**Kick-off: two-jaw gripper for small underwater vehicles**

We sell accessories from a catalogue to dive contractors, harbour authorities and university field labs. Their inspection vehicles can find a dropped sensor or a fouled line but can't bring it up. We need an electric two-jaw gripper that also rolls about its own length. Plan on 200 a year.

**What it must do**
- Hold 2 kg, with 45 N at each jaw tip. Open at least 90 mm at the tips and close fully within 6 s.
- Keep a thin line from slipping out past the tips.
- Roll at 60°/s with 0.6 N m, in either direction without limit.
- Work in seawater at 300 m (30 bar), and survive a night on deck at −30 °C.
- Let a customer change worn jaws on deck with hex keys, without opening the dry side.

**What it fits**
- The vehicle's split clamp: 36 mm bore, 30 mm wide. Clamps sit side by side, so the body behind the jaws must stay within 45 mm across.
- At most 235 mm long at any jaw position, including the fixed connector, and 450 g in air.
- 14 to 30 V, 24 V nominal, 11 W at most, with RS-232, all through the vehicle's five-pin connector, which has an M10 × 0.75 thread.

**Money**
Works cost should stay under €1,500, with no more than €4,000 spent on tooling.

**Who makes it**
We have lathes, mills, a sheet-metal corner, printers and an assembly bench. Outside, we can call on moulders, foundries, gear cutters, heat treaters, platers, board assemblers, and the usual motor, bearing, spring and seal houses.

## Design

The jaws come first, because they set every force behind them. I make them about 89 mm from pivot to tip, so 45 N at the tip is 4 N m on each jaw. Two kilograms weighs 20 N in air, and two tips at 45 N hold it by friction if the coefficient is above 20/90 = 0.22. The gripping edges are therefore serrated. For thin line, one jaw is a fork and the other a blade that passes through it, so the tips overlap when shut.

**Rolling without a wire through the wrist**

Endless roll rules out a cable to the head. I could put the jaw motor in the head behind slip rings, but its 46 mm would take the tool from 209 mm to about 255 mm, over the limit. Setting both motors in line in the body costs the same length. So both stand side by side in the fixed tube, and only a push rod reaches the jaws. Motors with hollow shafts would sit on the axis, but they are specials that the cost aim won't carry. I use stock 12 mm brushless gearmotors with shafts cut to order, each with a spur stage to the centre.

The clamp fixes the tube at 36 mm outside. A 33 mm bore leaves 1.5 mm of wall. The motors must stay inside that bore and still pass a 7.4 mm collar between them, so their centres can lie only between 9.7 and 10.5 mm from the axis. Sixty-seven teeth of module 0.3 give 10.05 mm. I split them 17:50 for the wrist and 24:43 for the jaws, so both stages share one centre distance and one hob.

The wrist gearhead gives 0.3 N m. Times 50/17 that is 0.88 N m, about 0.85 after the mesh. I allow 0.25 for the seal, bushes and bearings at full depth, which leaves 0.6. At full grip there the screw also twists the head with (600 − 115)/(2π) = 77 N mm, so one way only 0.52 is left.

**Six hundred newtons through a 7 mm rod**

The rod carries a cross pin that works in a slot in each jaw's lug. Gear sectors would also do it, but their teeth would run in sand. The pivots are 15.5 mm off the axis. Grip is weakest with the jaws shut, when the pin lies in line with them: 600 N / 2 × 15.5 mm = 4.65 N m a jaw, which leaves 14% for friction. A 12.5 mm stroke swings each jaw atan(12.5/15.5) = 39°.

A plain 6 × 1 screw would hold its load without power. At about 30% efficiency, though, it needs 600 × 1/(2π)/0.3 = 318 N mm at the nut, or 178 at the gearhead, which peaks at 150. A bought ball screw needs 53 before losses, and I allow 90 of the 100 rated. The price is that it can be driven back.

The screw turns with the head, so the jaw motor carries the nut along while the wrist rolls. The nut pulls against a thrust bearing inside the spindle, so the grip closes within the head. Taken in the housing, it would add 600 N to the wrist bearings, which already carry the sea's push on the 20 mm seal land: π/4 × 20² × 3 = 940 N. These are two 17 × 26 × 5 angular contact bearings, back to back.

The rod's worst case is one jaw blocked while wide open. The sideways force is 600 × 12.5/15.5 = 484 N. At the root of the rod's flat tongue, 9.7 mm from the pin, that gives about 290 MPa in bending and 43 in tension. I use cold-drawn 316 bar with 400 MPa yield. At 300 m the sea presses the rod in with another π/4 × 7² × 3 = 115 N, which would bring the sum to about 400 MPa, so the drive board must lower the jaw motor's current limit with the depth that the vehicle sends over RS-232, and keep the total at 600 N. That control is still to be written. If no depth comes it allows for 300 m, and at the surface the tips then grip with only about 45 × (600 − 115)/600 = 36 N. Two bronze bushes guide the rod, with a wiper and an O-ring between them.

Pin and slot would wear as a line contact, so four acetal shoes spread the load. At the shut position each fork shoe sees 150 N on 2.5 × 1.75 mm, or 34 MPa.

**Keeping 30 bar out**

The tube, front housing and rear cap are 6061, anodised black. In 316 the tube alone would gain about 60 g, all the slack in the mass target. Bolted flanges outside the seal would break the 45 mm limit, so the joints screw together at M36 × 0.75 with two O-rings each, and the body is 40 mm across. The tube is thinnest under a seal groove, at 0.85 mm: 2 × 3 × 17.35²/(17.35² − 16.5²) = 63 MPa.

A spring-energised PTFE lip seals the turning wrist. Only static O-rings and the rod's O-ring see the rest, all in a low-temperature compound.

**Two hundred a year**

At this volume I turn and mill the metal pieces from bar and plate. Moulds or dies would use up the tooling money. That asks for round bodies with cross cuts, and for inside corners that a cutter can reach. The gears are hobbed in 42CrMo4 and hardened. Motors, ball screw, bearings, encoder, seals and connector are bought.

Two 42 × 27 mm boards lie above and below the motors and cost no length. One takes in the supply and makes 9 V; the other drives the motors. An absolute ring reads the wrist, and a magnet on the screw's tail gives the jaw opening, so nothing needs homing.

**Putting it together**

The spindle goes through the front housing, followed by bearings, encoder ring and locknut. The gear housing clamps the outer rings. Jaws and rod are pinned together on the bench and slide into the yoke from the front. The screw, the motor block and the wired boards follow from behind. Every lead is plugged, and both axes run, before the tube goes on. The cap screws on round the connector, which a nut then draws onto its O-ring, so the lead never twists.

To change jaws, the customer undoes one set screw, draws out the cross pin and removes two pivot screws, all in the wet.

**Where it stands against the memo**

- *2 kg and 45 N:* to be tested with the power on, and missed without it, for want of brakes. The estimate after friction is just 45 N, and wet friction decides the rest. If the vehicle sends no depth, the 45 N is missed anywhere shallower than 300 m: at the surface the tips give 36 N, and 2 kg then needs a coefficient above 20/72 = 0.28. To cure that, the tool needs its own pressure sensor, or a rod that bears 715 N.
- *Opening and closing:* met. The tips open to 2 × (15.5 + 40.4 − 1.7) = 108 mm against 90, and 12.5 mm at the drive's rated 2.5 mm/s takes 5 s against 6.
- *Thin line:* met as written. Each tip crosses the axis by 18.2 + 1.7 − 15.5 = 4.4 mm. The shut jaws leave a closed window about 5 mm high, so a thin line there is captive but not pinched.
- *Roll:* endless is met. Torque is missed one way at full grip, with 0.52 of the 0.6 N m, so the wrist gearhead must give at least 0.33 N m. Torque and speed are then to be tested at pressure, since even that leaves no margin.
- *300 m:* to be tested. The tube is comfortable: 63 MPa is 23% of yield, and even a long one with this wall buckles only at 2 × 69,000/0.89 × (1.5/34.5)³ = 12.7 MPa, or 127 bar. The cap's end is only 1.66 mm thick at its rim, measured square to the cone; taken as clamped there, 6 × (3 × 16.1²/8)/1.66² = 212 MPa, about 77% of yield.
- *−30 °C:* to be tested. Seals and grease are chosen for it.
- *Jaw change:* to be tested. Hex keys are enough and the dry side stays shut, but four small shoes come loose and the set screw needs fresh threadlocker, which is fiddly on deck. Shoes that clip into their slots and a set screw with a dry locking patch are to be worked out.
- *Clamp and body:* met, with 35 mm of straight waist for the 30 mm clamp, 40 mm across the body and 43 mm over the pivot screws' heads, against 45.
- *Length:* met before the brakes are added. The tips reach furthest partway open, 86 mm ahead of the yoke, and the connector ends 123 mm behind that face: 209 mm. That leaves 26 mm for the brakes behind the motors, to be checked once they are chosen.
- *Mass:* about 390 g by estimate without the brakes, to be weighed with them.
- *Supply:* to be tested. The boards are meant for 14 to 30 V and RS-232, and power is about 9 W by estimate with both motors at their rating, which leaves 2 W to hold the brakes off; both at their peak could pass 11 W, so the drive board must be programmed to keep the whole tool within 11 W by slowing the roll, never by easing the grip. The five-pin connector has the M10 × 0.75 thread.
- *Cost:* not costed. Bar stock, stock gearmotors, a bought ball screw and one gear module serve it. Quotes must still show €1,500 for the works cost and €4,000 for tooling to be enough.

One weak spot I can't accept. Without power the gearhead keeps only about a third of the grip, 15 N a tip, and 2 kg can then drop on a diver or the deck crew. Before release the jaw and wrist drives each need a brake that holds without power, which the model below lacks; with the nut alone held, an off-centre load that rolls the head back would turn the screw in it and could slacken the grip. The two must be tested together under such a load. Still to be worked out is a pair of brakes no wider than the 12 mm motors, within 26 mm of length, 2 W, and 60 g with the longer tube. Leaving friction out, they must hold at least 600/(2π) × 24/43 / 64 = 0.83 N mm on the jaw motor's own shaft. On the wrist motor's, which also takes the screw's 95 N mm, it is (600 + 95) × 17/50 / 400 = 0.59 N mm.

The other weak spots stay open too. A single blocked jaw, wide open, puts 770 N on two shoes, or 88 MPa, which will bruise the acetal: the shoes need a harder plastic, or the motor a lower limit near wide open. The fork's prongs are 1.35 mm thick, and their strength against a side load has yet to be calculated. The sea's thrust ends in four M1.6 screws at 235 N each, or 235/1.27 = 185 MPa before preload, so their strength class and tightening torque must be set. Stainless screws in aluminium need an insulating jointing compound wherever the sea reaches them.

design.py (build123d, millimetres) builds the pieces and their assembly, and ends with product, the parts list, where each made piece names the folder of its shop programs. Its other words: bodies: what moves as one, the first standing still; joins: how the copies of a body hold; joints: a tree, each at 0 in the pose drawn; flexible: thin and springy; stops: copies that meet at the end of a range; loops: pins that close a linkage; couples: gears, screws, belts and cables; cables: drawn only; order: each copy with the way it comes from, and how far; show: about six seconds of the product at work; stands: false if it is held, hung or bolted down; mounted: what a wall, door or bench holds; part_of: the larger machine; carries: the load of its use; yearly: how many are made in a year; spec: the ratings, loads, sizes and flows of such a product; drives: what moves each axis; tools: tool points with their payload; unit: two parts of one bought reducer or screw; tolerances: datums, sizes and fits that matter, by piece. Part 1 of 2:

FILE: design.py
"""Two-axis underwater grabber: an endless wrist and a push rod that works two serrated jaws, in one sealed 40 mm tube."""
from math import acos, atan2, cos, degrees, dist, hypot, pi, radians, sin, sqrt, tan

from build123d import *


# A name that ends in _X is a station along the tube, from the yoke's front face toward the connector.
BODY_D = 40
AXIS_Z = BODY_D / 2
EDGE, FINE_EDGE = 0.3, 0.15  # lead-in and edge break
SEAM = 0.25  # chamfer on each side of a housing joint
PLAY = 0.05  # on a diameter or width that slides
PITCH = {1.6: 0.35, 2: 0.4, 3: 0.5, 4: 0.7}  # ISO 261 coarse threads
CLEAR = {1.6: 1.8, 2: 2.2}  # ISO 273 clearance holes, medium for M1.6 and fine for M2

# Linkage. The jaws are shut when the central screw stands in line with the pivots.
PIVOT_X, PIVOT_Y = 4.5, 15.5
STROKE = 12.5
JAW_OPEN = 24
ROD_OUT = PIVOT_Y * tan(radians(JAW_OPEN))
JAW_SWING = degrees(atan2(STROKE, PIVOT_Y))
PIN_X = PIVOT_X - ROD_OUT
DRAWN_IN = STROKE - ROD_OUT  # the rod's pieces have their stations with the jaws wide open

# Jaws, drawn shut about the pivot: the tip lies toward -x and the tube's axis toward -y.
FORK_T, BLADE_T, PAD_T = 8, 5, 9.5
BOSS_R, BACK_R = 5.3, 100
TIP, TIP_R = (-87, -18.2), 1.7
BITE, BITE_R, BITE_END = (-36.5, -92.8), 80, 114.7  # centre and radius of the gripping edge, and the angle at which it ends
NOTCHES, NOTCH_PITCH, NOTCH_D, NOTCH_DEPTH, NOTCH_FIRST = 24, 2.5, 2.5, 0.65, 113.7
JAW_HOLES = [(-16.2, -3.5, 16), (-33.7, -2.1, 14), (-49.3, -3.9, 12), (-61.8, -7.9, 10), (-72.2, -13.1, 8)]
LUG, LUG_R, JAW_FILLET = (-0.2, -20.1), 5.3, 2.5
PAD_R = 13
BACK_EDGE_FROM = 4  # degrees along the back from the pivot boss to where its chamfer starts
PIN_D = 4
SHOE_W, SHOE_T, SHOE_CORNER = 5.5, 1.9, 1.5  # the pin pushes on the slots through four shoes, whose corners clear the slots' round ends
PIN_SLOT_W, PIN_SLOT_R = SHOE_W + 0.1, 2
PIN_SLOT = (-PIVOT_Y + 0.1, -hypot(PIVOT_Y, STROKE) - 0.3)
FORK_GAP = BLADE_T + 0.3
TIP_SLOT = ((-72, -5), (-50, -14))  # floor of the slot that the blade crosses
BLADE_BEVEL, BLADE_BEVEL_ANGLE, PRONG_BEVEL = 0.6, 30, 0.8  # on the tip flats, which meet first: they steer the blade into the fork
LEVER_T, LEVER_FROM = 5.8, -3.6  # the blade round its slot
ROOT_GAP = LEVER_T + 0.2
ROOT_SLOT, ROOT_SLOT_D = ((5.5, -29.4), (2.1, -31.4)), 50
TONGUE_T = 2
TONGUE_GAP = TONGUE_T + 0.2
TONGUE_SLOT, TONGUE_SLOT_D = (9.6, -24.6), 36
SHOES_Z = [side * (TONGUE_T / 2 + (k + 0.5) * (SHOE_T + PLAY)) for k in (0, 1) for side in (1, -1)]  # the blade's two, then the fork's
TAPER_FROM, TAPER_TO, BLADE_TIP_T = -70, -89, 3.5
PIVOT_D, PIVOT_SHOULDER, PIVOT_THREAD_L, PIVOT_HEAD, PIVOT_KNURLS = 4, 15, 4, (6, 3), 24
JAW_BUSH_D, JAW_BUSH_L, JAW_FLANGE_D, JAW_FLANGE_T = 5.5, 4, 9, 0.5
JAW_BUSH_BORE = PIVOT_D + 2 * PLAY  # closes by the whole press fit when the bush goes in, and the acetal swells in water

# Yoke and collar
YOKE_L, YOKE_FLOOR_X, YOKE_EDGE = 12.5, 10, 0.6
YOKE_GAP, YOKE_LEAD_IN = PAD_T + 2 * JAW_FLANGE_T + 0.15, 0.4
YOKE_SLOT_W, YOKE_SLOT_EDGE = 14.5, 0.6
YOKE_LIP = sqrt(BODY_D**2 - YOKE_SLOT_W**2) / 2 - YOKE_SLOT_EDGE
YOKE_BORE = 26
YOKE_HOLE_D = 9.6
PIVOT_SEAT_Z, PIVOT_SEAT_D = 8, 6.5
TOOL_PCD, TOOL_ANGLE, TOOL_SEAT_D, TOOL_SEAT_L = 33, 50, 4.2, 2
NECK_D, COLLAR_RIM_X, COLLAR_GROOVE_D, COLLAR_GROOVE_X, NECK_X, COLLAR_END_X = 37.5, 14, 36.2, 14.9, 15.6, 18.2
COLLAR_X = YOKE_L + 0.1  # stands off the yoke, so that the screws nip the spindle's flange
COLLAR_RECESS_X, COLLAR_RECESS_D = 15.9, 27.6

# Housing
NOSE_X, NOSE_D = 16.2, 27
FRONT_X, BAND_X, TUBE_X, CAP_X, END_X = 18.5, 21.5, 38.6, 84.7, 99.5
WAIST_D, RING_L, CONE_L = 36, 2, 2.4
BAND_R, RING_R, WAIST_R = 6, 1.5, 3  # blends at the cones
TUBE_BORE = 33
JOINT_D, JOINT_THREAD, JOINT_PITCH = 37, 36, 0.75
SPIGOT_L, SPIGOT_LAND, SPIGOT_RELIEF, SOCKET_L, SOCKET_RELIEF = 10, 6.2, 1.1, 10.8, 1.2
CORD, GROOVE_W, GROOVE_D, GROOVES, HOUSING_RING = 1.5, 2, 34.7, (0.6, 3.4), 34  # ISO 3601 radial seal, 23% squeeze
DECK_X, CAP_SOCKET_X = TUBE_X - SOCKET_L, CAP_X + SOCKET_L
CAP_FLOOR_X, CAP_END_X, CAP_END_D = 100.3, 105, 25  # the cap ends in a shallow cone
SPANNER_Y, SPANNER_D, SPANNER_DEPTH = 10, 2.5, 2  # two holes for a pin spanner
VENT_Z, VENT_D, VENT_L, VENT_SEAT_D, VENT_RECESS_D, VENT_RECESS_L, SMALL_CORD = -10.3, 3, 4, 7.2, 5.6, 0.75, 1
VENT_SEAT_X = CAP_FLOOR_X + VENT_L

# The connector goes through the cap from inside and is drawn onto its O-ring by a nut, so the cap is screwed on round it and the lead never twists.
PORT_THREAD, PORT_PITCH, PORT_NUT_AF, PORT_NUT_L = 10, 0.75, 12, 2.5
CONNECTOR_FLANGE_D, CONNECTOR_FLANGE_T, CONNECTOR_RING, TAIL_D, TAIL_AF = 15, 1.5, 11, 7, 5
PORT_D, PORT_RECESS_D = PORT_THREAD + 0.1, CONNECTOR_FLANGE_D + 0.4
CONNECTOR_X = CAP_FLOOR_X + CONNECTOR_FLANGE_T
CONNECTOR_L, CONNECTOR_THREAD_L = 21.5, 6.5
RIBS, RIB_PITCH, RIB_D, RIB_ROOT_D, RIB_FIRST = 4, 3, 8.6, 6.4, 8.3

# Wrist
FLANGE_X, FLANGE_END_X, FLANGE_D, FLANGE_AF, FLANGE_POCKET_D = 11.7, 14.5, 26, 22, 27
LAND_D, SEAL_D, SEAL_W, SEAL_BITE = 20, 23, 2.4, 0.3
BEARING_BORE, BEARING_D, BEARING_W, SHOULDER_BORE = 17, 26, 5, 23.4  # ISO 15, 71803: back to back, they take the 940 N with which the sea presses the head in
BEARING_X = 19.8
BEARINGS_X = (BEARING_X, BEARING_X + BEARING_W)
MAGNET_X, MAGNET_D, MAGNET_L = BEARING_X + 2 * BEARING_W, 22, 1.5
LOCKNUT_X, LOCKNUT_D, LOCKNUT_AF, LOCKNUT_L, FINE_PITCH = MAGNET_X + MAGNET_L, 21.5, 19, 2.5, 0.5
FINE_RELIEF = 0.8
SPINDLE_END_X = LOCKNUT_X + LOCKNUT_L

# The push rod is turned from cold-drawn bar, 400 MPa at yield, and bears the 480 N that one blocked jaw puts on it sideways.
# It goes in from the front, and so do its bush, wiper, O-ring (19% squeeze) and second guide
ROD_D, ROD_FIT_D, ROD_HOLE_D = 7, 6.98, 7.3
EYE_HOLE_D, EYE_NOSE, EYE_CORNER, TONGUE_L, ROD_LEAD_IN, ROD_TAIL_D = PIN_D + PLAY, 3.8, 1.6, 9.7, 0.7, 6.5  # the tongue's edges keep the rod's diameter, and run in the bush
EYE_X = PIVOT_X - STROKE
ROD_X, ROD_TAIL_X = EYE_X - EYE_NOSE, 20.9
ROD_BUSH_X, ROD_BUSH_D, WIPER_X, WIPER_L, GLAND_D, GUIDE_D, GUIDE_L, BUSH_PRESS = YOKE_FLOOR_X + 0.1, 11, 14.4, 1.2, 9.4, 9, 3, 0.04
ROD_BUSH_STEP_X = FLANGE_X + 0.15  # the yoke seats on the spindle's flange, clear of the bush
GLAND_X = WIPER_X + WIPER_L
GUIDE_X = GLAND_X + GROOVE_W

# Ball screw 6 x 1. It turns with the rod and the head, and its nut pulls on a thrust bearing in the spindle, so the grip does not load the wrist bearings
SCREW_D, LEAD, STUD_D, STUD_L, STUD_PILOT_L, STUD_TAP_DEPTH, REAR_STUD_L = 6, 1, 4, 6.5, 1.5, 8, 4.5
OVERRUN = 0.2  # from each end of the stroke to its hard stop
NUT_X, NUT_D, NUT_L, NUT_FLAT = ROD_TAIL_X + STROKE + OVERRUN, 10, 14, 9.5
THRUST_BORE, THRUST_D, THRUST_W, WASHER_T = 8, 14, 4, 1.2  # F8-14M
THRUST_X, REAR_THRUST_X = 25, NUT_X + NUT_L
SHIM_T = 0.3  # picked in steps of 0.02 to leave the nut 0.02 of end play
SLEEVE_X, SHIM_X = THRUST_X + THRUST_W, NUT_X - SHIM_T
STOP_X, STOP_D, STOP_L, STOP_AF, STOP_FLATS = REAR_THRUST_X + OVERRUN, 7.4, 9.7, 6, (1.5, 5.5)  # the collar on the screw's tail
TARGET_D, TARGET_L = 5, 3  # its magnet, which the drive board reads
TARGET_X = STOP_X + STOP_L - TARGET_L

# Both spur stages; each wheel is (teeth, profile shift)
MODULE, BACKLASH, PRESSURE_ANGLE = 0.3, 0.03, 20
WRIST_PINION, WRIST_WHEEL, JAW_PINION, JAW_WHEEL = (17, 0.4), (50, -0.4), (24, 0), (43, 0)
MOTOR_Y = MODULE * (WRIST_PINION[0] + WRIST_WHEEL[0]) / 2
GEAR_GAP, WRIST_FACE, JAW_FACE, BOND = 0.5, 5, 3, 0.02  # BOND: play for the retaining compound
WRIST_PINION_X = SPINDLE_END_X + GEAR_GAP
WRIST_GEAR_END_X = WRIST_PINION_X + WRIST_FACE
NUT_GEAR_X = WRIST_GEAR_END_X + GEAR_GAP
GEAR_BORE, NUT_BUSH_L = 12, 10
HUB_X, HUB_FIT_D, HUB_PILOT_D, HUB_PILOT_L = WRIST_GEAR_END_X - NUT_BUSH_L, THRUST_D + BUSH_PRESS, THRUST_D - 0.01, 1.3  # ground, and pressed in with retaining compound; the pilot spares the bearing seat

# Central screw and its block. One flat keys the screw in the rod's eye and a second takes the set screw, so the block stays square to the yoke's floor
PIN_HEAD_D, PIN_HEAD_Z, PIN_TOP_Z, PIN_SOCKET, PIN_SINK_D = 9, TONGUE_T / 2 + 2 * (SHOE_T + PLAY), 8.8, (2.5, 2), 3.2
BLOCK_W, BLOCK_H, BLOCK_FRONT, BLOCK_BACK, BLOCK_R = 8, 6.4, 6.5, 5, 3
DOG_D, DOG_FLAT, DOG_FLAT_L, SET_SCREW_Z, SET_SCREW_L = 3, 2.7, 3, -9.2, 5  # the dog point's flat is a recess, whose lip keeps the block on; the set screw is threadlocked
PIN_FLAT, PIN_FLAT_Z, DOG_HOLE_D = 3.7, TONGUE_T / 2 + 0.2, DOG_D + 2 * PLAY
PIN_END_Z = -PIN_HEAD_Z - BLOCK_H

# Gear housing, chassis, motors and boards
CORE_D, CORE_X = 32.8, DECK_X + 0.3  # the gear housing stands off the deck, so that its screws nip the outer rings
CHASSIS_X, MOTOR_X = NUT_GEAR_X + GEAR_GAP, REAR_THRUST_X + THRUST_W + 1.2
WRIST_ROOM_D, JAW_ROOM_D, PULLER_GAP = 6.6, 8.4, 1
JAW_ROOM_X = NUT_GEAR_X + JAW_FACE + PULLER_GAP
CORE_PCD, CORE_HEAD_X, CORE_SCREW_L, FLUTE_W, CORE_TAP_DEPTH = 29.5, CORE_X + 6, 10, 3.6, 4.6
DOWEL_D, DOWEL_L, DOWEL_DEPTH = 2, 6, 3
DOWEL_SEAT_D = DOWEL_D + BOND
CHASSIS_PCD, CHASSIS_SCREW_ANGLE, CHASSIS_DOWEL_ANGLES, CHASSIS_TAP_DEPTH = 28.8, 65, (210, 330), 8.2
SHAFT_D, SHAFT_FLAT, SHAFT_BUSH_D, SHAFT_BUSH_L, SHAFT_BUSH_PRESS = 3, 2.6, 4.5, 3, 0.025  # the bushes sit H7/s6
SHAFT_PLAY, NUT_PLAY = 0.02, 0.025  # in the polymer bushes once they are pressed in, ISO 286 E10
SHAFT_BUSH_BORE, NUT_BUSH_BORE = SHAFT_D + SHAFT_PLAY + SHAFT_BUSH_PRESS, NUT_D + NUT_PLAY + BUSH_PRESS  # as bought: they close by the whole press fit
MOTOR_D, MOTOR_PILOT, MOTOR_PCD, MOTOR_SEAT_D, MOTOR_SEAT_X = 12, (5, 1), 9.5, 3.3, MOTOR_X + 2.5 - CORE_SCREW_L
PILOT_ROOM = (MOTOR_PILOT[0] + 0.1, MOTOR_PILOT[1] + 0.2)  # the bushes centre the shaft
WRIST_MOTOR_L, JAW_MOTOR_L = (29, 18), (24, 22)  # gearhead, motor
RAIL_W, RAIL_GAP, RAIL_TOP, RAIL_END_X = 8.6, 8.2, 7.2, 71
WAY_W, WAY_Z, WINDOW_END_X, WAY_R = 6.2, 13.8, 34.5, 1.6  # seat of the read head and way for its lead
HEAD_SCREW_X, HEAD_BOARD_T, HEAD_END_X = 37.4, 0.8, 40
BOARD_X, BOARD_L, BOARD_W, BOARD_R = 53, 42, 27, 1.5
DRIVE_BOARD_T, POWER_BOARD_T = 1, 1.6
BOARD_MID_X, BOARD_END_X = BOARD_X + BOARD_L / 2, BOARD_X + BOARD_L
HOLDER_L, HOLDER_W, HOLDER_WINDOW = 5, 7.4, (TAIL_AF + 0.1, TAIL_D + 0.4)  # between the boards' ends: it keeps the connector from turning, and lets it slide
HOLDER_X = BOARD_END_X - HOLDER_L
RAIL_SCREWS_X = (56.5, 68)
BOARD_SCREWS_X = (*RAIL_SCREWS_X, HOLDER_X + HOLDER_L / 2)
ROD_SENSOR_X = TARGET_X + (TARGET_L + STROKE) / 2
LINK_X, INLET_X, SENSOR_PLUG, MOTOR_PLUG = 75, 83, (63.5, 8), (84.1, 6.2)  # where the leads are plugged
PLUG_PITCH = 1.2


def polar(radius, angle, centre=(0, 0)):
    return (centre[0] + radius * cos(radians(angle)), centre[1] + radius * sin(radians(angle)))


def four(x, y):
    return [(x, y), (-x, y), (-x, -y), (x, -y)]


def bearing_of(a, b):
    return degrees(atan2(b[1] - a[1], b[0] - a[0]))


TOOL_SCREWS = four(*polar(TOOL_PCD / 2, TOOL_ANGLE))
CORE_SCREWS = four(*polar(CORE_PCD / 2, 45))
CHASSIS_SCREWS = four(*polar(CHASSIS_PCD / 2, CHASSIS_SCREW_ANGLE))
MOTOR_SCREWS = four(MOTOR_Y, MOTOR_PCD / 2)
WRIST_AXIS, JAW_AXIS = (-MOTOR_Y, 0), (MOTOR_Y, 0)
SHAFT_BUSHES = [(CHASSIS_X, -MOTOR_Y), (JAW_ROOM_X, MOTOR_Y), *((MOTOR_X - PILOT_ROOM[1] - SHAFT_BUSH_L, y) for y in (-MOTOR_Y, MOTOR_Y))]  # two a shaft: they take the tooth force off the gearheads
CORE_DOWEL, CHASSIS_DOWELS = (0, -CORE_PCD / 2), [polar(CHASSIS_PCD / 2, angle) for angle in CHASSIS_DOWEL_ANGLES]
BACK_FROM_BOSS, BACK_FROM_TIP, REACH = BACK_R - BOSS_R, BACK_R - TIP_R, hypot(*TIP)
BACK = polar(BACK_FROM_BOSS, bearing_of((0, 0), TIP) + degrees(acos((BACK_FROM_BOSS**2 + REACH**2 - BACK_FROM_TIP**2) / (2 * BACK_FROM_BOSS * REACH))))  # centre of a jaw's back
BACK_EDGE = (bearing_of(BACK, (0, 0)) + BACK_EDGE_FROM, bearing_of(BACK, TIP) + 1)
CORNER = polar(BITE_R, BITE_END, BITE)  # where the gripping edge meets the tip flat
FLAT_FACES = bearing_of(TIP, CORNER) - degrees(acos(TIP_R / hypot(CORNER[0] - TIP[0], CORNER[1] - TIP[1])))
TIP_FLAT = [polar(3, FLAT_FACES - 90, polar(TIP_R, FLAT_FACES, TIP)), polar(3, FLAT_FACES + 90, CORNER)]  # its line, run out at both ends
NOTCH_PLACES = [polar(BITE_R + NOTCH_DEPTH - NOTCH_D / 2, NOTCH_FIRST - k * degrees(NOTCH_PITCH / BITE_R), BITE) for k in range(NOTCHES)]


# ---------------------------------------------------------------- sections of the turned pieces
# Each is a closed list of (diameter, station) or (diameter, station, chamfer). The piece's z = 0 is its first station.


def corners(section):
    """The section as (radius, z), with its chamfers cut."""
    start = section[0][1]
    plain = [Vector(p[0] / 2, p[1] - start) for p in section]
    points = []
    for k, p in enumerate(section):
        if len(p) == 2:
            points.append(plain[k])
        else:
            points += [plain[k] + (plain[n % len(plain)] - plain[k]).normalized() * p[2] for n in (k - 1, k + 1)]
    return [(p.X, p.Y) for p in points]


def half(section):
    with BuildSketch(Plane.XZ) as sketch:
        Polygon(*corners(section), align=None)
    return sketch.sketch


def ring(bore, outside, length, edge=FINE_EDGE):
    return [(bore, 0, edge), (outside, 0, edge), (outside, length, edge), (bore, length, edge)]


def tip_d(wheel):
    return MODULE * (wheel[0] + 2 + 2 * wheel[1])


def socket(mouth, way):
    """The bore that takes an end of the tube, from its mouth to its floor: seal bore, thread, relief."""
    seal, relief, floor = (mouth + way * length for length in (SPIGOT_LAND + 0.2, SOCKET_L - SOCKET_RELIEF, SOCKET_L))
    return [(JOINT_D + 0.9, mouth), (JOINT_D, mouth + way * 0.9), (JOINT_D, seal), (JOINT_THREAD, seal), (JOINT_THREAD, relief), (JOINT_THREAD + 0.3, relief), (JOINT_THREAD + 0.3, floor)]


def spigot(shoulder, way):
    """An end of the tube, from the waist outward: cone, ring, two O-ring grooves, relief, thread."""
    land = JOINT_D - PLAY
    steps = [(WAIST_D, -RING_L - CONE_L), (BODY_D, -RING_L), (BODY_D, 0, SEAM), (land, 0)]
    for groove in GROOVES:
        steps += [(land, groove), (GROOVE_D, groove), (GROOVE_D, groove + GROOVE_W), (land, groove + GROOVE_W)]
    steps += [(land, SPIGOT_LAND), (JOINT_THREAD - 1, SPIGOT_LAND), (JOINT_THREAD - 1, SPIGOT_LAND + SPIGOT_RELIEF), (JOINT_THREAD, SPIGOT_LAND + SPIGOT_RELIEF), (JOINT_THREAD, SPIGOT_L, 0.5), (TUBE_BORE, SPIGOT_L, 0.2)]
    return [(p[0], shoulder + way * p[1], *p[2:]) for p in steps]


YOKE = [
    (YOKE_BORE, 0, EDGE), (BODY_D, 0, YOKE_EDGE), (BODY_D, YOKE_L, SEAM), (FLANGE_D, YOKE_L, 0.2), (FLANGE_D, FLANGE_X), (YOKE_HOLE_D, FLANGE_X, EDGE),
    (YOKE_HOLE_D, YOKE_FLOOR_X), (YOKE_BORE, YOKE_FLOOR_X)]
COLLAR = [
    (LAND_D, COLLAR_X), (BODY_D, COLLAR_X, 0.15), (BODY_D, COLLAR_RIM_X), (COLLAR_GROOVE_D, COLLAR_GROOVE_X), (NECK_D, NECK_X), (NECK_D, COLLAR_END_X, 0.15),
    (COLLAR_RECESS_D, COLLAR_END_X, 0.2), (COLLAR_RECESS_D, COLLAR_RECESS_X), (LAND_D, COLLAR_RECESS_X, 0.2)]
FRONT_HOUSING = [
    (SEAL_D, NOSE_X, EDGE), (NOSE_D, NOSE_X, 0.2), (NOSE_D, FRONT_X), (NECK_D, FRONT_X), (BODY_D, BAND_X), (BODY_D, TUBE_X, SEAM), *socket(TUBE_X, -1),
    (BEARING_D, DECK_X, EDGE), (BEARING_D, BEARING_X), (SHOULDER_BORE, BEARING_X), (SHOULDER_BORE, BEARING_X - 0.4),
    (LAND_D + 0.3, BEARING_X - 0.4), (LAND_D + 0.3, NOSE_X + SEAL_W), (SEAL_D, NOSE_X + SEAL_W)]
TUBE = [*spigot(TUBE_X, -1)[::-1], *spigot(CAP_X, 1)]
TUBE_BLENDS = [(BODY_D, TUBE_X + RING_L, RING_R), (WAIST_D, TUBE_X + RING_L + CONE_L, WAIST_R), (WAIST_D, CAP_X - RING_L - CONE_L, WAIST_R), (BODY_D, CAP_X - RING_L, RING_R)]  # diameter, station, radius
REAR_CAP = [
    (BODY_D, CAP_X, SEAM), (BODY_D, END_X), (CAP_END_D, CAP_END_X), (PORT_D, CAP_END_X, 0.2), (PORT_D, CONNECTOR_X, EDGE), (PORT_RECESS_D, CONNECTOR_X), (PORT_RECESS_D, CAP_FLOOR_X, EDGE),
    (TUBE_BORE, CAP_FLOOR_X, 0.4), (TUBE_BORE, CAP_SOCKET_X, 0.2), *socket(CAP_X, 1)[::-1]]
SPINDLE_RELIEF_X = LOCKNUT_X + 0.2 - FINE_RELIEF
SPINDLE = [
    (ROD_BUSH_D, FLANGE_X, EDGE), (FLANGE_D - 0.03, FLANGE_X, EDGE), (FLANGE_D - 0.03, FLANGE_END_X, EDGE), (LAND_D - 0.02, FLANGE_END_X), (LAND_D - 0.02, BEARING_X - 0.8), (LAND_D - 0.8, BEARING_X),
    (BEARING_BORE, BEARING_X), (BEARING_BORE, SPINDLE_RELIEF_X), (BEARING_BORE - 0.7, SPINDLE_RELIEF_X), (BEARING_BORE - 0.7, SPINDLE_RELIEF_X + FINE_RELIEF),
    (BEARING_BORE, SPINDLE_RELIEF_X + FINE_RELIEF), (BEARING_BORE, SPINDLE_END_X, 0.35), (THRUST_D, SPINDLE_END_X, 0.2), (THRUST_D, THRUST_X), (ROD_HOLE_D, THRUST_X, EDGE),
    (ROD_HOLE_D, GUIDE_X + GUIDE_L), (GUIDE_D, GUIDE_X + GUIDE_L), (GUIDE_D, GUIDE_X), (GLAND_D, GUIDE_X), (GLAND_D, WIPER_X, 0.2), (ROD_BUSH_D, WIPER_X)]
LOCKNUT = ring(BEARING_BORE, LOCKNUT_D, LOCKNUT_L)
WRIST_GEAR = [
    (GEAR_BORE, HUB_X, 0.15), (HUB_PILOT_D, HUB_X, EDGE), (HUB_PILOT_D, HUB_X + HUB_PILOT_L), (HUB_FIT_D, HUB_X + HUB_PILOT_L + EDGE), (HUB_FIT_D, SPINDLE_END_X),
    (tip_d(WRIST_WHEEL), SPINDLE_END_X), (tip_d(WRIST_WHEEL), WRIST_GEAR_END_X, EDGE), (GEAR_BORE, WRIST_GEAR_END_X, EDGE)]
GEAR_HOUSING = [(BEARING_D, CORE_X, EDGE), (CORE_D, CORE_X, EDGE), (CORE_D, CHASSIS_X, EDGE), (SHOULDER_BORE, CHASSIS_X, EDGE), (SHOULDER_BORE, MAGNET_X), (BEARING_D, MAGNET_X)]
CHASSIS = [(THRUST_D, CHASSIS_X, EDGE), (CORE_D, CHASSIS_X, EDGE), (CORE_D, MOTOR_X), (RAIL_GAP, MOTOR_X), (RAIL_GAP, REAR_THRUST_X + THRUST_W, 0.2), (THRUST_D, REAR_THRUST_X + THRUST_W)]
THRUST_SLEEVE = ring(ROD_HOLE_D, NUT_D - 0.03, SHIM_X - SLEEVE_X, 0.2)
STOP_COLLAR = [(STUD_D, STOP_X), (STOP_D, STOP_X, 0.15), (STOP_D, STOP_X + STOP_L, EDGE), (TARGET_D + PLAY, STOP_X + STOP_L, 0.2), (TARGET_D + PLAY, TARGET_X), (STUD_D, TARGET_X)]
PUSH_ROD = [
    (0, ROD_X), (ROD_FIT_D, ROD_X, EYE_CORNER), (ROD_FIT_D, ROD_TAIL_X - ROD_LEAD_IN), (ROD_TAIL_D, ROD_TAIL_X), (STUD_D + PLAY, ROD_TAIL_X, 0.2), (STUD_D + PLAY, ROD_TAIL_X - STUD_PILOT_L),
    (STUD_D, ROD_TAIL_X - STUD_PILOT_L), (STUD_D, ROD_TAIL_X - STUD_TAP_DEPTH), (0, ROD_TAIL_X - STUD_TAP_DEPTH)]
CENTRAL_SCREW = [
    (0, PIN_END_Z), (DOG_D, PIN_END_Z, EDGE), (DOG_D, -PIN_HEAD_Z), (PIN_D, -PIN_HEAD_Z, FINE_EDGE), (PIN_D, PIN_HEAD_Z),
    (PIN_HEAD_D, PIN_HEAD_Z, 0.15), (PIN_HEAD_D, PIN_TOP_Z, 0.15), (PIN_SOCKET[0] - 0.1, PIN_TOP_Z, (PIN_SINK_D - PIN_SOCKET[0] + 0.1) / 2), (PIN_SOCKET[0] - 0.1, PIN_TOP_Z - PIN_SOCKET[1]), (0, PIN_TOP_Z - PIN_SOCKET[1] - 0.7)]
JAW_BUSH = [
    (JAW_BUSH_BORE, 0, EDGE), (JAW_FLANGE_D, 0, EDGE), (JAW_FLANGE_D, JAW_FLANGE_T), (JAW_BUSH_D + 0.06, JAW_FLANGE_T), (JAW_BUSH_D + 0.06, JAW_FLANGE_T + JAW_BUSH_L, EDGE), (JAW_BUSH_BORE, JAW_FLANGE_T + JAW_BUSH_L)]
ROD_BUSH = [
    (ROD_D + PLAY, ROD_BUSH_X, EDGE), (YOKE_HOLE_D - 0.1, ROD_BUSH_X, EDGE), (YOKE_HOLE_D - 0.1, ROD_BUSH_STEP_X), (ROD_BUSH_D + BUSH_PRESS, ROD_BUSH_STEP_X), (ROD_BUSH_D + BUSH_PRESS, WIPER_X, EDGE), (ROD_D + PLAY, WIPER_X, 0.15)]
SHOE = ring(EYE_HOLE_D, SHOE_W + 1.5, SHOE_T)
ROD_GUIDE = ring(ROD_D + PLAY, GUIDE_D + BUSH_PRESS, GUIDE_L)
ROD_WIPER = [(ROD_FIT_D - 0.02, 0), (GLAND_D - 0.03, 0), (GLAND_D - 0.03, WIPER_L, 0.15), (ROD_FIT_D - 0.02, WIPER_L, EDGE)]  # scrapes with its sharp front edge


def blank(wheel, bore, width):
    """A plain wheel before its teeth, whose ends are chamfered to slide into mesh."""
    return [(bore, 0), (tip_d(wheel), 0, EDGE), (tip_d(wheel), width, EDGE), (bore, width)]


# ---------------------------------------------------------------- sketches


def jaw_outline():
    """A jaw before its serrations: back, tip, tip flat, gripping edge, lug and pivot boss."""
    at_boss, at_tip = bearing_of(BACK, (0, 0)), bearing_of(BACK, TIP)
    span, a, b = hypot(LUG[0] - BITE[0], LUG[1] - BITE[1]), BITE_R - JAW_FILLET, LUG_R + JAW_FILLET
    at_fillet = bearing_of(BITE, LUG) + degrees(acos((a * a + span * span - b * b) / (2 * a * span)))
    fillet_at = polar(a, at_fillet, BITE)
    at_lug, heel = bearing_of(LUG, fillet_at), bearing_of(LUG, (0, 0)) - 90
    with BuildSketch() as sketch:
        with BuildLine():
            RadiusArc(polar(BOSS_R, at_boss), polar(TIP_R, at_tip, TIP), -BACK_R)
            RadiusArc(polar(TIP_R, at_tip, TIP), polar(TIP_R, FLAT_FACES, TIP), -TIP_R)
            Line(polar(TIP_R, FLAT_FACES, TIP), CORNER)
            RadiusArc(CORNER, polar(BITE_R, at_fillet, BITE), BITE_R)
            RadiusArc(polar(BITE_R, at_fillet, BITE), polar(LUG_R, at_lug, LUG), JAW_FILLET)
            ThreePointArc(polar(LUG_R, at_lug, LUG), polar(LUG_R, -90, LUG), polar(LUG_R, heel, LUG))
            Line(polar(LUG_R, heel, LUG), polar(BOSS_R, heel))
            RadiusArc(polar(BOSS_R, heel), polar(BOSS_R, at_boss), -BOSS_R)
        make_face()
    return sketch.sketch


def pad_outline():
    """The fork jaw's raised root: a disc about the lug, run into the pivot boss."""
    with BuildSketch() as sketch:
        with Locations(LUG):
            Circle(PAD_R)
        with Locations((0, -BOSS_R)):
            SlotCenterToCenter(2 * BOSS_R, 2 * BOSS_R, rotation=90)
        fillet([v for v in sketch.vertices() if abs(abs(v.X) - BOSS_R) < 0.01 and v.Y < -1], JAW_FILLET + 1)
    return sketch.sketch


def lever_outline():
    """Where the blade jaw is thickened: from the front wall of its slot to the heel, run into the pivot boss."""
    with BuildSketch() as sketch:
        with Locations((LEVER_FROM, 0)):
            Rectangle(2 * BOSS_R, 2 * PAD_R + 1, align=(Align.MIN, Align.MAX))
        Circle(BOSS_R)
        fillet([v for v in sketch.vertices() if abs(v.X - LEVER_FROM) < 0.01 and v.Y > -BOSS_R], JAW_FILLET + 1)
    return sketch.sketch


def pin_slot():
    with BuildSketch() as sketch:
        with Locations((0, sum(PIN_SLOT) / 2)):
            RectangleRounded(PIN_SLOT_W, PIN_SLOT[0] - PIN_SLOT[1] + PIN_SLOT_W, PIN_SLOT_R)
    return sketch.sketch


def shoe_outline():
    with BuildSketch() as sketch:
        Rectangle(SHOE_W, SHOE_W)
        chamfer(sketch.vertices(), SHOE_CORNER)
    return sketch.sketch


def flange_pocket():
    with BuildSketch() as sketch:
        Circle(FLANGE_POCKET_D / 2)
        Rectangle(BODY_D, FLANGE_AF + PLAY, mode=Mode.INTERSECT)
        fillet([v for v in sketch.vertices() if abs(v.Y) > 1], 2.5)
    return sketch.sketch


def teeth(count, shift):
    """An involute spur wheel with a tooth on +x."""
    pitch = MODULE * count / 2
    base, root, tip = pitch * cos(radians(PRESSURE_ANGLE)), pitch + (shift - 1.25) * MODULE, pitch + (shift + 1) * MODULE + 0.05
    thickness = MODULE * (pi / 2 + 2 * shift * tan(radians(PRESSURE_ANGLE))) - BACKLASH / 2
    involute = lambda r: tan(acos(min(base / r, 1))) - acos(min(base / r, 1))
    width = lambda r: degrees(thickness / (2 * pitch) + involute(pitch) - involute(r))
    foot, step = max(base, root), 360 / count
    flank = (foot, (foot + tip) / 2, tip)
    with BuildSketch() as sketch:
        with BuildLine():
            for k in range(count):
                for side in (-1, 1):
                    ThreePointArc(*[polar(r, k * step + side * width(r)) for r in flank])
                    if foot > root:
                        Line(*[polar(r, k * step + side * width(foot)) for r in (root, foot)])
                ThreePointArc(*[polar(tip, k * step + side * width(tip)) for side in (-1, 0, 1)])
                ThreePointArc(*[polar(root, k * step + a) for a in (width(foot), step / 2, step - width(foot))])
        make_face()
    return sketch.sketch


def tooth_gaps(wheel):
    with BuildSketch() as sketch:
        Circle(tip_d(wheel) / 2 + 1)
        add(teeth(*wheel), mode=Mode.SUBTRACT)
    return sketch.sketch


def with_flat(d, across, play=0):
    """A round with one driving flat: the gearmotors' shafts, the ball nut, and the bores that take them and the central screw."""
    with BuildSketch() as sketch:
        Circle((d + play) / 2)
        with Locations((0, across - d / 2 + play / 2)):
            Rectangle(d, d, align=(Align.CENTER, Align.MIN), mode=Mode.SUBTRACT)
    return sketch.sketch


def lead_way():
    """The seat of the read head and the way for its lead."""
    with BuildSketch() as sketch:
        with Locations((0, WAY_Z)):
            Rectangle(WAY_W, WAY_W, align=(Align.CENTER, Align.MIN))
    return sketch.sketch


UP, DOWN = (Align.CENTER, Align.CENTER, Align.MIN), (Align.CENTER, Align.CENTER, Align.MAX)


# ---------------------------------------------------------------- head


def jaw_cuts():
    """What goes through both jaws: serrations, pivot hole and the slot for the shoes."""
    with BuildSketch() as sketch:
        with Locations(NOTCH_PLACES):
            Circle(NOTCH_D / 2)
        Circle(JAW_BUSH_D / 2)
        add(pin_slot())
    return sketch.sketch


def jaw_hole(d, thickness, edge=EDGE):
    """Half of a hole that is chamfered at both ends."""
    face = thickness / 2
    with BuildSketch(Plane.XZ) as sketch:
        Polygon((0, -face), (d / 2 + edge, -face), (d / 2, edge - face), (d / 2, face - edge), (d / 2 + edge, face), (0, face), align=None)
    return sketch.sketch


def back_chamfers(thickness):
    """The section of both chamfers on a jaw's back, where they start."""
    with BuildSketch(Plane((*polar(BACK_R, BACK_EDGE[0], BACK), 0), x_dir=(*polar(1, BACK_EDGE[0]), 0), z_dir=(*polar(1, BACK_EDGE[0] - 90), 0))) as sketch:
        Polygon((EDGE, thickness / 2 - 2 * EDGE), (EDGE, thickness / 2 + EDGE), (-2 * EDGE, thickness / 2 + EDGE), align=None)
        mirror(about=Plane.XZ)
    return sketch.sketch


def flat_bevels(*points):
    """The section of both bevels on a tip flat, as (distance out of the flat, z)."""
    with BuildSketch(Plane((*TIP_FLAT[1], 0), x_dir=(*polar(1, FLAT_FACES), 0), z_dir=(*polar(1, FLAT_FACES - 90), 0))) as sketch:
        Polygon(*points, align=None)
        mirror(about=Plane.XZ)
    return sketch.sketch


def make_fork_jaw():
    inner = FORK_GAP / 2
    with BuildPart() as jaw:
        extrude(jaw_outline(), FORK_T / 2, both=True)
        revolve(back_chamfers(FORK_T), Axis((*BACK, 0), (0, 0, 1)), BACK_EDGE[1] - BACK_EDGE[0], mode=Mode.SUBTRACT)
        extrude(jaw_outline() & pad_outline(), PAD_T / 2, both=True)
        extrude(jaw_cuts(), PAD_T, both=True, mode=Mode.SUBTRACT)
        for x, y, d in JAW_HOLES:
            revolve(Pos(x, y) * jaw_hole(d, FORK_T), Axis((x, y, 0), (0, 0, 1)), mode=Mode.SUBTRACT)
        with BuildSketch():
            with Locations(Location(TIP_SLOT[0], bearing_of(*TIP_SLOT))):
                Rectangle(60, 30, align=(Align.CENTER, Align.MAX))
        extrude(amount=inner, both=True, mode=Mode.SUBTRACT)
        with BuildSketch():
            SlotCenterPoint([(a + b) / 2 for a, b in zip(*ROOT_SLOT)], ROOT_SLOT[0], ROOT_SLOT_D)
        extrude(amount=ROOT_GAP / 2, both=True, mode=Mode.SUBTRACT)
        bevels = flat_bevels((-PRONG_BEVEL - EDGE, inner - EDGE), (EDGE, inner - EDGE), (EDGE, inner + PRONG_BEVEL + EDGE))
        extrude(bevels, dist(*TIP_FLAT), dir=(*polar(1, FLAT_FACES - 90), 0), mode=Mode.SUBTRACT)
    return jaw.part


def make_blade_jaw():
    face, slope = BLADE_T / 2, tan(radians(BLADE_BEVEL_ANGLE))
    with BuildPart() as jaw:
        extrude(jaw_outline(), face, both=True)
        revolve(back_chamfers(BLADE_T), Axis((*BACK, 0), (0, 0, 1)), BACK_EDGE[1] - BACK_EDGE[0], mode=Mode.SUBTRACT)
        extrude(jaw_outline() & lever_outline(), LEVER_T / 2, both=True)
        Cylinder(BOSS_R, PAD_T)
        extrude(jaw_cuts(), PAD_T, both=True, mode=Mode.SUBTRACT)
        for x, y, d in JAW_HOLES:
            revolve(Pos(x, y) * jaw_hole(d, BLADE_T), Axis((x, y, 0), (0, 0, 1)), mode=Mode.SUBTRACT)
        with BuildSketch(Plane.XZ):
            Polygon((TAPER_FROM, face), (TAPER_TO, BLADE_T), (TAPER_TO, BLADE_TIP_T / 2), align=None)
            mirror(about=Plane.XZ)
        extrude(amount=30, mode=Mode.SUBTRACT)
        bevels = flat_bevels((1, face - BLADE_BEVEL - slope), (1, face + slope), (-1 - BLADE_BEVEL / slope, face + slope))
        extrude(bevels, dist(*TIP_FLAT), dir=(*polar(1, FLAT_FACES - 90), 0), mode=Mode.SUBTRACT)
        with Locations(TONGUE_SLOT):
            Cylinder(TONGUE_SLOT_D / 2, TONGUE_GAP, mode=Mode.SUBTRACT)
    return jaw.part


def make_shoe():
    with BuildPart() as shoe:
        revolve(half(SHOE), Axis.Z)
        extrude(shoe_outline(), SHOE_T, mode=Mode.INTERSECT)
    return shoe.part


def make_yoke():
    shoulder_end = PIVOT_SEAT_Z - PIVOT_SHOULDER
    with BuildPart() as yoke:
        revolve(half(YOKE), Axis.Z)
        with BuildSketch():
            Rectangle(2 * BODY_D, YOKE_GAP)
            Rectangle(YOKE_SLOT_W, BODY_D, align=(Align.CENTER, Align.MIN))
            Polygon((-YOKE_SLOT_W / 2, YOKE_LIP), (YOKE_SLOT_W / 2, YOKE_LIP), (YOKE_SLOT_W / 2 + 2, YOKE_LIP + 2), (-YOKE_SLOT_W / 2 - 2, YOKE_LIP + 2), align=None)
        extrude(amount=YOKE_FLOOR_X, mode=Mode.SUBTRACT)
        with BuildSketch(Plane.YZ):
            Trapezoid(YOKE_GAP + 2 * YOKE_LEAD_IN, 2 * YOKE_LEAD_IN, 45, align=(Align.CENTER, Align.MIN))
        extrude(amount=BODY_D, both=True, mode=Mode.SUBTRACT)
        with Locations(TOOL_SCREWS):
            Cylinder(TOOL_SEAT_D / 2, TOOL_SEAT_L, align=UP, mode=Mode.SUBTRACT)
            Cylinder(CLEAR[2] / 2, YOKE_L, align=UP, mode=Mode.SUBTRACT)
        for side in (1, -1):
            with Locations(Plane((side * PIVOT_Y, PIVOT_SEAT_Z, PIVOT_X), z_dir=(0, 1, 0))):
                Cylinder(PIVOT_SEAT_D / 2, BODY_D, align=UP, mode=Mode.SUBTRACT)
                Cylinder(PIVOT_D / 2, PIVOT_SEAT_Z - shoulder_end, align=DOWN, mode=Mode.SUBTRACT)
                Cylinder(3 / 2, BODY_D, align=DOWN, mode=Mode.SUBTRACT)  # M3
    return yoke.part


def make_collar():
    with BuildPart() as collar:
        revolve(half(COLLAR), Axis.Z)
        extrude(flange_pocket(), FLANGE_END_X - COLLAR_X, mode=Mode.SUBTRACT)
        with Locations(TOOL_SCREWS):
            Cylinder(2 / 2, COLLAR_END_X - COLLAR_X, align=UP, mode=Mode.SUBTRACT)  # M2
    return collar.part


def make_jaw_bush():
    with BuildPart() as bush:
        revolve(half(JAW_BUSH), Axis.Z)
    return bush.part


def make_central_screw():
    with BuildPart() as screw:
        revolve(half(CENTRAL_SCREW), Axis.Z)
        with BuildSketch(Plane.XY.offset(PIN_TOP_Z - PIN_END_Z)):
            RegularPolygon(PIN_SOCKET[0] / 2, 6, major_radius=False)  # ISO 2936 key
        extrude(amount=-PIN_SOCKET[1], mode=Mode.SUBTRACT)
        with Locations((PIN_D / 2 - PIN_FLAT, 0, PIN_FLAT_Z - PIN_END_Z)):
            Box(PIN_D, PIN_D, PIN_FLAT_Z + PIN_HEAD_Z, align=(Align.MAX, Align.CENTER, Align.MAX), mode=Mode.SUBTRACT)
        with Locations((DOG_D / 2 - DOG_FLAT, 0, SET_SCREW_Z - PIN_END_Z)):
            Box(DOG_D, DOG_D, DOG_FLAT_L, align=(Align.MAX, Align.CENTER, Align.CENTER), mode=Mode.SUBTRACT)
    return screw.part


def make_pin_block():
    """The retainer of the central screw, set against its shoulder; z = 0 is the jaws' middle plane."""
    with BuildPart() as block:
        with Locations((-BLOCK_FRONT, 0, -PIN_HEAD_Z)):
            Box(BLOCK_FRONT + BLOCK_BACK, BLOCK_W, BLOCK_H, align=(Align.MIN, Align.CENTER, Align.MAX))
        fillet(block.edges().filter_by(Axis.X).group_by(Axis.Z)[0], BLOCK_R)
        Cylinder(DOG_HOLE_D / 2, -PIN_END_Z, align=DOWN, mode=Mode.SUBTRACT)
        chamfer(rim(block, DOG_HOLE_D, -PIN_HEAD_Z), FINE_EDGE)
        with Locations(Plane((0, 0, SET_SCREW_Z), z_dir=(-1, 0, 0))):
            Cylinder(3 / 2, 2 * BLOCK_FRONT, mode=Mode.SUBTRACT)  # M3
    return block.part


# ---------------------------------------------------------------- housing


def rim(part, d, z):
    """The round edge of that diameter at that height."""
    return part.edges().filter_by(GeomType.CIRCLE).filter_by(lambda edge: abs(2 * edge.radius - d) + abs(edge.arc_center.Z - z) < 0.01)


def make_front_housing():
    with BuildPart() as housing:
        revolve(half(FRONT_HOUSING), Axis.Z)
        fillet(rim(housing, BODY_D, BAND_X - NOSE_X), BAND_R)
        with Locations((0, 0, DECK_X - NOSE_X)):
            with Locations(CORE_SCREWS):
                Cylinder(1.6 / 2, CORE_TAP_DEPTH, align=DOWN, mode=Mode.SUBTRACT)  # M1.6
            with Locations(CORE_DOWEL):
                Cylinder((DOWEL_D + PLAY) / 2, DOWEL_DEPTH + 0.5, align=DOWN, mode=Mode.SUBTRACT)
    return housing.part


def make_tube():
    with BuildPart() as tube:
        revolve(half(TUBE), Axis.Z)
        for d, x, radius in TUBE_BLENDS:
            fillet(rim(tube, d, x - TUBE_X + SPIGOT_L), radius)
    return tube.part


def make_rear_cap():
    with BuildPart() as cap:
        revolve(half(REAR_CAP), Axis.Z)
        with Locations([(side * SPANNER_Y, 0, CAP_END_X - CAP_X) for side in (1, -1)]):
            Cylinder(SPANNER_D / 2, SPANNER_DEPTH, align=DOWN, mode=Mode.SUBTRACT)
        with Locations((0, VENT_Z, VENT_SEAT_X - CAP_X)):
            Cylinder(VENT_SEAT_D / 2, CAP_END_X - VENT_SEAT_X, align=UP, mode=Mode.SUBTRACT)
            Cylinder(VENT_RECESS_D / 2, VENT_RECESS_L, align=DOWN, mode=Mode.SUBTRACT)
            Cylinder(VENT_D / 2, VENT_L, align=DOWN, mode=Mode.SUBTRACT)  # M3
    return cap.part


# ---------------------------------------------------------------- wrist


def make_spindle():
    with BuildPart() as spindle:
        revolve(half(SPINDLE), Axis.Z)
        with GridLocations(0, FLANGE_AF + 4, 1, 2):
            Box(FLANGE_D, 4, FLANGE_END_X - FLANGE_X, align=UP, mode=Mode.SUBTRACT)
    return spindle.part


def make_locknut():
    with BuildPart() as nut:
        revolve(half(LOCKNUT), Axis.Z)
        with BuildSketch():
            RegularPolygon(LOCKNUT_AF / 2, 6, major_radius=False)  # ISO 272
        extrude(amount=LOCKNUT_L, mode=Mode.INTERSECT)
    return nut.part


def make_wrist_gear():
    with BuildPart() as gear:
        revolve(half(WRIST_GEAR), Axis.Z)
        extrude(Pos(Z=SPINDLE_END_X - HUB_X) * tooth_gaps(WRIST_WHEEL), WRIST_GEAR_END_X - SPINDLE_END_X, mode=Mode.SUBTRACT)
    return gear.part


def make_wheel(wheel, width, d, across):
    """A plain spur wheel, bonded on a shaft with a flat."""
    with BuildPart() as gear:
        revolve(half(blank(wheel, 0, width)), Axis.Z)
        extrude(tooth_gaps(wheel), width, mode=Mode.SUBTRACT)
        extrude(with_flat(d, across, BOND), width, mode=Mode.SUBTRACT)
    return gear.part


def make_wrist_pinion():
    return make_wheel(WRIST_PINION, WRIST_FACE, SHAFT_D, SHAFT_FLAT)


def make_jaw_pinion():
    return make_wheel(JAW_PINION, JAW_FACE, SHAFT_D, SHAFT_FLAT)


def make_nut_gear():
    return make_wheel(JAW_WHEEL, JAW_FACE, NUT_D, NUT_FLAT)


def make_rod_wiper():
    with BuildPart() as wiper:
        revolve(half(ROD_WIPER), Axis.Z)
    return wiper.part


def make_rod_bush():
    with BuildPart() as bush:
        revolve(half(ROD_BUSH), Axis.Z)
    return bush.part


def make_rod_guide():
    with BuildPart() as guide:
        revolve(half(ROD_GUIDE), Axis.Z)
    return guide.part

# ---------------------------------------------------------------- drive


def make_gear_housing():
    """The clamp ring of the wrist bearings, piloted on the rear one. It carries the read head and the chassis."""
    length = CHASSIS_X - CORE_X
    with BuildPart() as housing:
        revolve(half(GEAR_HOUSING), Axis.Z)
        extrude(lead_way(), length, mode=Mode.SUBTRACT)
        with BuildSketch(Plane.XY.offset(CORE_HEAD_X - CORE_X)):  # flutes for the screws' heads
            with PolarLocations(CORE_PCD / 2 + FLUTE_W / 2, 4, 45):
                SlotCenterToCenter(FLUTE_W, FLUTE_W)
        extrude(amount=length, mode=Mode.SUBTRACT)
        with Locations(CORE_SCREWS):
            Cylinder(CLEAR[1.6] / 2, length, align=UP, mode=Mode.SUBTRACT)
        with Locations(CORE_DOWEL):
            Cylinder(DOWEL_SEAT_D / 2, DOWEL_DEPTH, align=UP, mode=Mode.SUBTRACT)
        with Locations((0, 0, length)):
            for at, d, x in ((WRIST_AXIS, WRIST_ROOM_D, WRIST_PINION_X), (JAW_AXIS, JAW_ROOM_D, NUT_GEAR_X)):  # room for the pinions
                with Locations(at):
                    Cylinder(d / 2, CHASSIS_X - x + GEAR_GAP, align=DOWN, mode=Mode.SUBTRACT)
            with Locations(CHASSIS_SCREWS):
                Cylinder(2 / 2, CHASSIS_TAP_DEPTH, align=DOWN, mode=Mode.SUBTRACT)  # M2
            with Locations(CHASSIS_DOWELS):
                Cylinder(DOWEL_SEAT_D / 2, DOWEL_DEPTH, align=DOWN, mode=Mode.SUBTRACT)
        with BuildSketch(Plane.XZ.offset(-WAY_Z)):  # window of the read head
            with Locations((0, WINDOW_END_X - CORE_X)):
                RectangleRounded(WAY_W, length, WAY_R, align=(Align.CENTER, Align.MAX))
        extrude(amount=WAY_W / 2, mode=Mode.SUBTRACT)
        with Locations(Plane((0, WAY_Z, HEAD_SCREW_X - CORE_X), z_dir=(0, 1, 0))):
            Cylinder(1.6 / 2, WAY_W / 2, align=DOWN, mode=Mode.SUBTRACT)  # M1.6
    return housing.part


def make_chassis():
    """The motor block, with two rails that carry the boards. It comes off with both motors and their pinions."""
    block = MOTOR_X - CHASSIS_X
    with BuildPart() as chassis:
        revolve(half(CHASSIS), Axis.Z)
        with BuildSketch(Plane.XY.offset(block)):
            with GridLocations(0, RAIL_TOP + RAIL_GAP / 2, 1, 2):
                Rectangle(RAIL_W, RAIL_TOP - RAIL_GAP / 2)
        extrude(amount=RAIL_END_X - MOTOR_X)
        extrude(lead_way(), block, mode=Mode.SUBTRACT)
        Box(CORE_D, JAW_ROOM_D, JAW_ROOM_X - CHASSIS_X, align=(Align.MIN, Align.CENTER, Align.MIN), mode=Mode.SUBTRACT)  # open to the side, for a puller
        for places, d, depth in (
                ([WRIST_AXIS, JAW_AXIS], SHAFT_BUSH_D, block), (MOTOR_SCREWS, CLEAR[1.6], block), (MOTOR_SCREWS, MOTOR_SEAT_D, MOTOR_SEAT_X - CHASSIS_X),
                (CHASSIS_SCREWS, CLEAR[2], block), (CHASSIS_DOWELS, DOWEL_SEAT_D, DOWEL_DEPTH + 0.5)):
            with Locations(places):
                Cylinder(d / 2, depth, align=UP, mode=Mode.SUBTRACT)
        with Locations([(*at, block) for at in (WRIST_AXIS, JAW_AXIS)]):
            Cylinder(PILOT_ROOM[0] / 2, PILOT_ROOM[1], align=DOWN, mode=Mode.SUBTRACT)
        with Locations([Plane((0, 0, x - CHASSIS_X), z_dir=(0, 1, 0)) for x in RAIL_SCREWS_X]):
            Cylinder(2 / 2, 2 * RAIL_TOP, mode=Mode.SUBTRACT)  # M2
    return chassis.part


def make_thrust_sleeve():
    with BuildPart() as sleeve:
        revolve(half(THRUST_SLEEVE), Axis.Z)
    return sleeve.part


def make_stop_collar():
    with BuildPart() as collar:
        revolve(half(STOP_COLLAR), Axis.Z)
        with Locations((0, 0, STOP_FLATS[0])), GridLocations(0, STOP_AF + 2, 1, 2):  # by these flats the screw is tightened into the rod
            Box(STOP_D, 2, STOP_FLATS[1] - STOP_FLATS[0], align=UP, mode=Mode.SUBTRACT)
    return collar.part


def make_push_rod():
    eye = Plane((0, 0, EYE_NOSE), x_dir=(1, 0, 0), z_dir=(0, 1, 0))  # its flat lies toward the nose
    with BuildPart() as rod:
        revolve(half(PUSH_ROD), Axis.Z)
        with BuildSketch(Plane.YZ):
            Polygon((TONGUE_T / 2 - EDGE, 0), (ROD_D, 0), (ROD_D, EYE_NOSE + TONGUE_L), (TONGUE_T / 2, EYE_NOSE + TONGUE_L), (TONGUE_T / 2, EDGE), align=None)
            mirror(about=Plane.YZ)
        extrude(amount=ROD_D, both=True, mode=Mode.SUBTRACT)
        extrude(eye * with_flat(PIN_D, PIN_FLAT, PLAY), TONGUE_T, both=True, mode=Mode.SUBTRACT)
        chamfer([edge for face in rod.faces().filter_by(Axis.Y) for wire in face.inner_wires() for edge in wire.edges()], FINE_EDGE)
    return rod.part


def holder_window():
    with BuildSketch() as sketch:
        RectangleRounded(*HOLDER_WINDOW, WAY_R)
    return sketch.sketch


def make_connector_holder():
    with BuildPart() as holder:
        Box(HOLDER_W, 2 * RAIL_TOP, HOLDER_L, align=UP)
        extrude(holder_window(), HOLDER_L, mode=Mode.SUBTRACT)
        with Locations(Plane((0, 0, HOLDER_L / 2), z_dir=(0, 1, 0))):
            Cylinder(2 / 2, 2 * RAIL_TOP, mode=Mode.SUBTRACT)  # M2
    return holder.part


def board_outline():
    with BuildSketch() as sketch:
        Rectangle(BOARD_L, BOARD_W)
        fillet(sketch.vertices(), BOARD_R)
        with Locations([(x - BOARD_MID_X, 0) for x in BOARD_SCREWS_X]):
            Circle(CLEAR[2] / 2, mode=Mode.SUBTRACT)
    return sketch.sketch


def make_drive_board():
    with BuildPart() as board:
        extrude(board_outline(), DRIVE_BOARD_T)
    return board.part


def make_power_board():
    with BuildPart() as board:
        extrude(board_outline(), POWER_BOARD_T)
    return board.part


# ---------------------------------------------------------------- bought pieces


def make_screw(head, key, *shank, knurls=0):
    """A socket screw: head (d, height), key size, and its shank as (d, length) steps."""
    with BuildPart() as screw:
        Cylinder(head[0] / 2, head[1], align=UP)
        chamfer(screw.edges().sort_by(Axis.Z)[-1], head[1] / 10)
        if knurls:
            with BuildSketch(), PolarLocations(head[0] / 2, knurls):
                Rectangle(EDGE, EDGE, rotation=45)
            extrude(amount=head[1], mode=Mode.SUBTRACT)
        with BuildSketch(Plane.XY.offset(head[1])):
            RegularPolygon(key / 2, 6, major_radius=False)
        extrude(amount=-0.55 * head[1], mode=Mode.SUBTRACT)
        for d, length in shank:
            Cylinder(d / 2, length, align=DOWN)
        chamfer(screw.edges().sort_by(Axis.Z)[0], 0.12 * shank[-1][0])
    return screw.part


def make_cap_screw(d, length):
    """ISO 4762"""
    return make_screw(({1.6: 3, 2: 3.8}[d], d), 1.5, (d, length))


def make_pan_screw(head, d, length):
    """ISO 7045"""
    with BuildPart() as screw:
        Cylinder(head[0] / 2, head[1], align=UP)
        fillet(screw.edges().sort_by(Axis.Z)[-1], 0.55 * head[1])
        with BuildSketch(Plane.XY.offset(head[1])):
            Rectangle(d, d / 5)
            Rectangle(d / 5, d)
        extrude(amount=-0.55 * head[1], mode=Mode.SUBTRACT)
        Cylinder(d / 2, length, align=DOWN)
        chamfer(screw.edges().sort_by(Axis.Z)[0], 0.12 * d)
    return screw.part


def make_vent_screw():
    """ISO 7380-2 M3 x 4: its flange covers the O-ring."""
    with BuildPart() as screw:
        Cylinder(5.2 / 2, 1.65, align=UP)
        fillet(screw.edges().sort_by(Axis.Z)[-1], 0.9)
        Cylinder(6.9 / 2, 0.7, align=UP)
        with BuildSketch(Plane.XY.offset(1.65)):
            RegularPolygon(2 / 2, 6, major_radius=False)
        extrude(amount=-1, mode=Mode.SUBTRACT)
        Cylinder(VENT_D / 2, VENT_L, align=DOWN)
        chamfer(screw.edges().sort_by(Axis.Z)[0], 0.36)
    return screw.part


def make_set_screw():
    with BuildPart() as screw:
        Cylinder(3 / 2, SET_SCREW_L, align=DOWN)
        chamfer(screw.edges().sort_by(Axis.Z)[0], 0.36)
        with BuildSketch():
            RegularPolygon(1.5 / 2, 6, major_radius=False)
        extrude(amount=-1.6, mode=Mode.SUBTRACT)
    return screw.part


def make_round(section):
    """Dowels, bushes, lip seals and bearing rings."""
    with BuildPart() as piece:
        revolve(half(section), Axis.Z)
    return piece.part


def make_o_ring(bore, cord):
    with BuildPart() as o_ring:
        Torus((bore + cord) / 2, cord / 2)
    return o_ring.part


def lip_seal(bore, outside, width):
    """A U-section that opens toward the water."""
    lip = (outside - bore) / 4
    return [(bore, 0), (bore + lip, 0), (bore + lip, 0.6 * width), (outside - lip, 0.6 * width), (outside - lip, 0), (outside, 0), (outside, width), (bore, width)]


def thrust_race(bore, outside):
    """Housing washer of a thrust ball bearing, with its balls and cage."""
    top = THRUST_W - WASHER_T
    return [(bore + 0.2, 0), (outside, 0), (outside, WASHER_T), (outside - 0.6, WASHER_T), (outside - 0.6, top), (bore + 0.6, top), (bore + 0.6, WASHER_T), (bore + 0.2, WASHER_T)]


def make_ball_screw():
    """Its ball track is left plain; both ends are turned to M4."""
    return make_round([
        (0, ROD_TAIL_X - STUD_L), (STUD_D, ROD_TAIL_X - STUD_L, 0.5), (STUD_D, ROD_TAIL_X), (SCREW_D, ROD_TAIL_X, 0.2), (SCREW_D, STOP_X, 0.2), (STUD_D, STOP_X), (STUD_D, STOP_X + REAR_STUD_L, 0.5), (0, STOP_X + REAR_STUD_L)])


def make_ball_nut():
    with BuildPart() as nut:
        revolve(half([(SCREW_D + PLAY, 0), (NUT_D, 0, 0.2), (NUT_D, NUT_L, 0.2), (SCREW_D + PLAY, NUT_L)]), Axis.Z)
        with Locations((0, NUT_FLAT - NUT_D / 2, NUT_GEAR_X - NUT_X)):  # the driving flat
            Box(NUT_D, 1, NUT_L, align=(Align.CENTER, Align.MIN, Align.MIN), mode=Mode.SUBTRACT)
    return nut.part


def make_gearmotor(gearhead, length):
    with BuildPart() as motor:
        revolve(half([(0, 0), (MOTOR_D, 0), (MOTOR_D, gearhead - 0.2), (MOTOR_D - 0.4, gearhead), (MOTOR_D, gearhead + 0.2), (MOTOR_D, gearhead + length, 0.5), (0, gearhead + length)]), Axis.Z)
        Cylinder(MOTOR_PILOT[0] / 2, MOTOR_PILOT[1], align=DOWN)
        Cylinder((SHAFT_D + 0.03) / 2, 8, mode=Mode.SUBTRACT)
        with GridLocations(0, MOTOR_PCD, 1, 2):
            Cylinder(1.6 / 2, 3, align=UP, mode=Mode.SUBTRACT)  # M1.6
    return motor.part
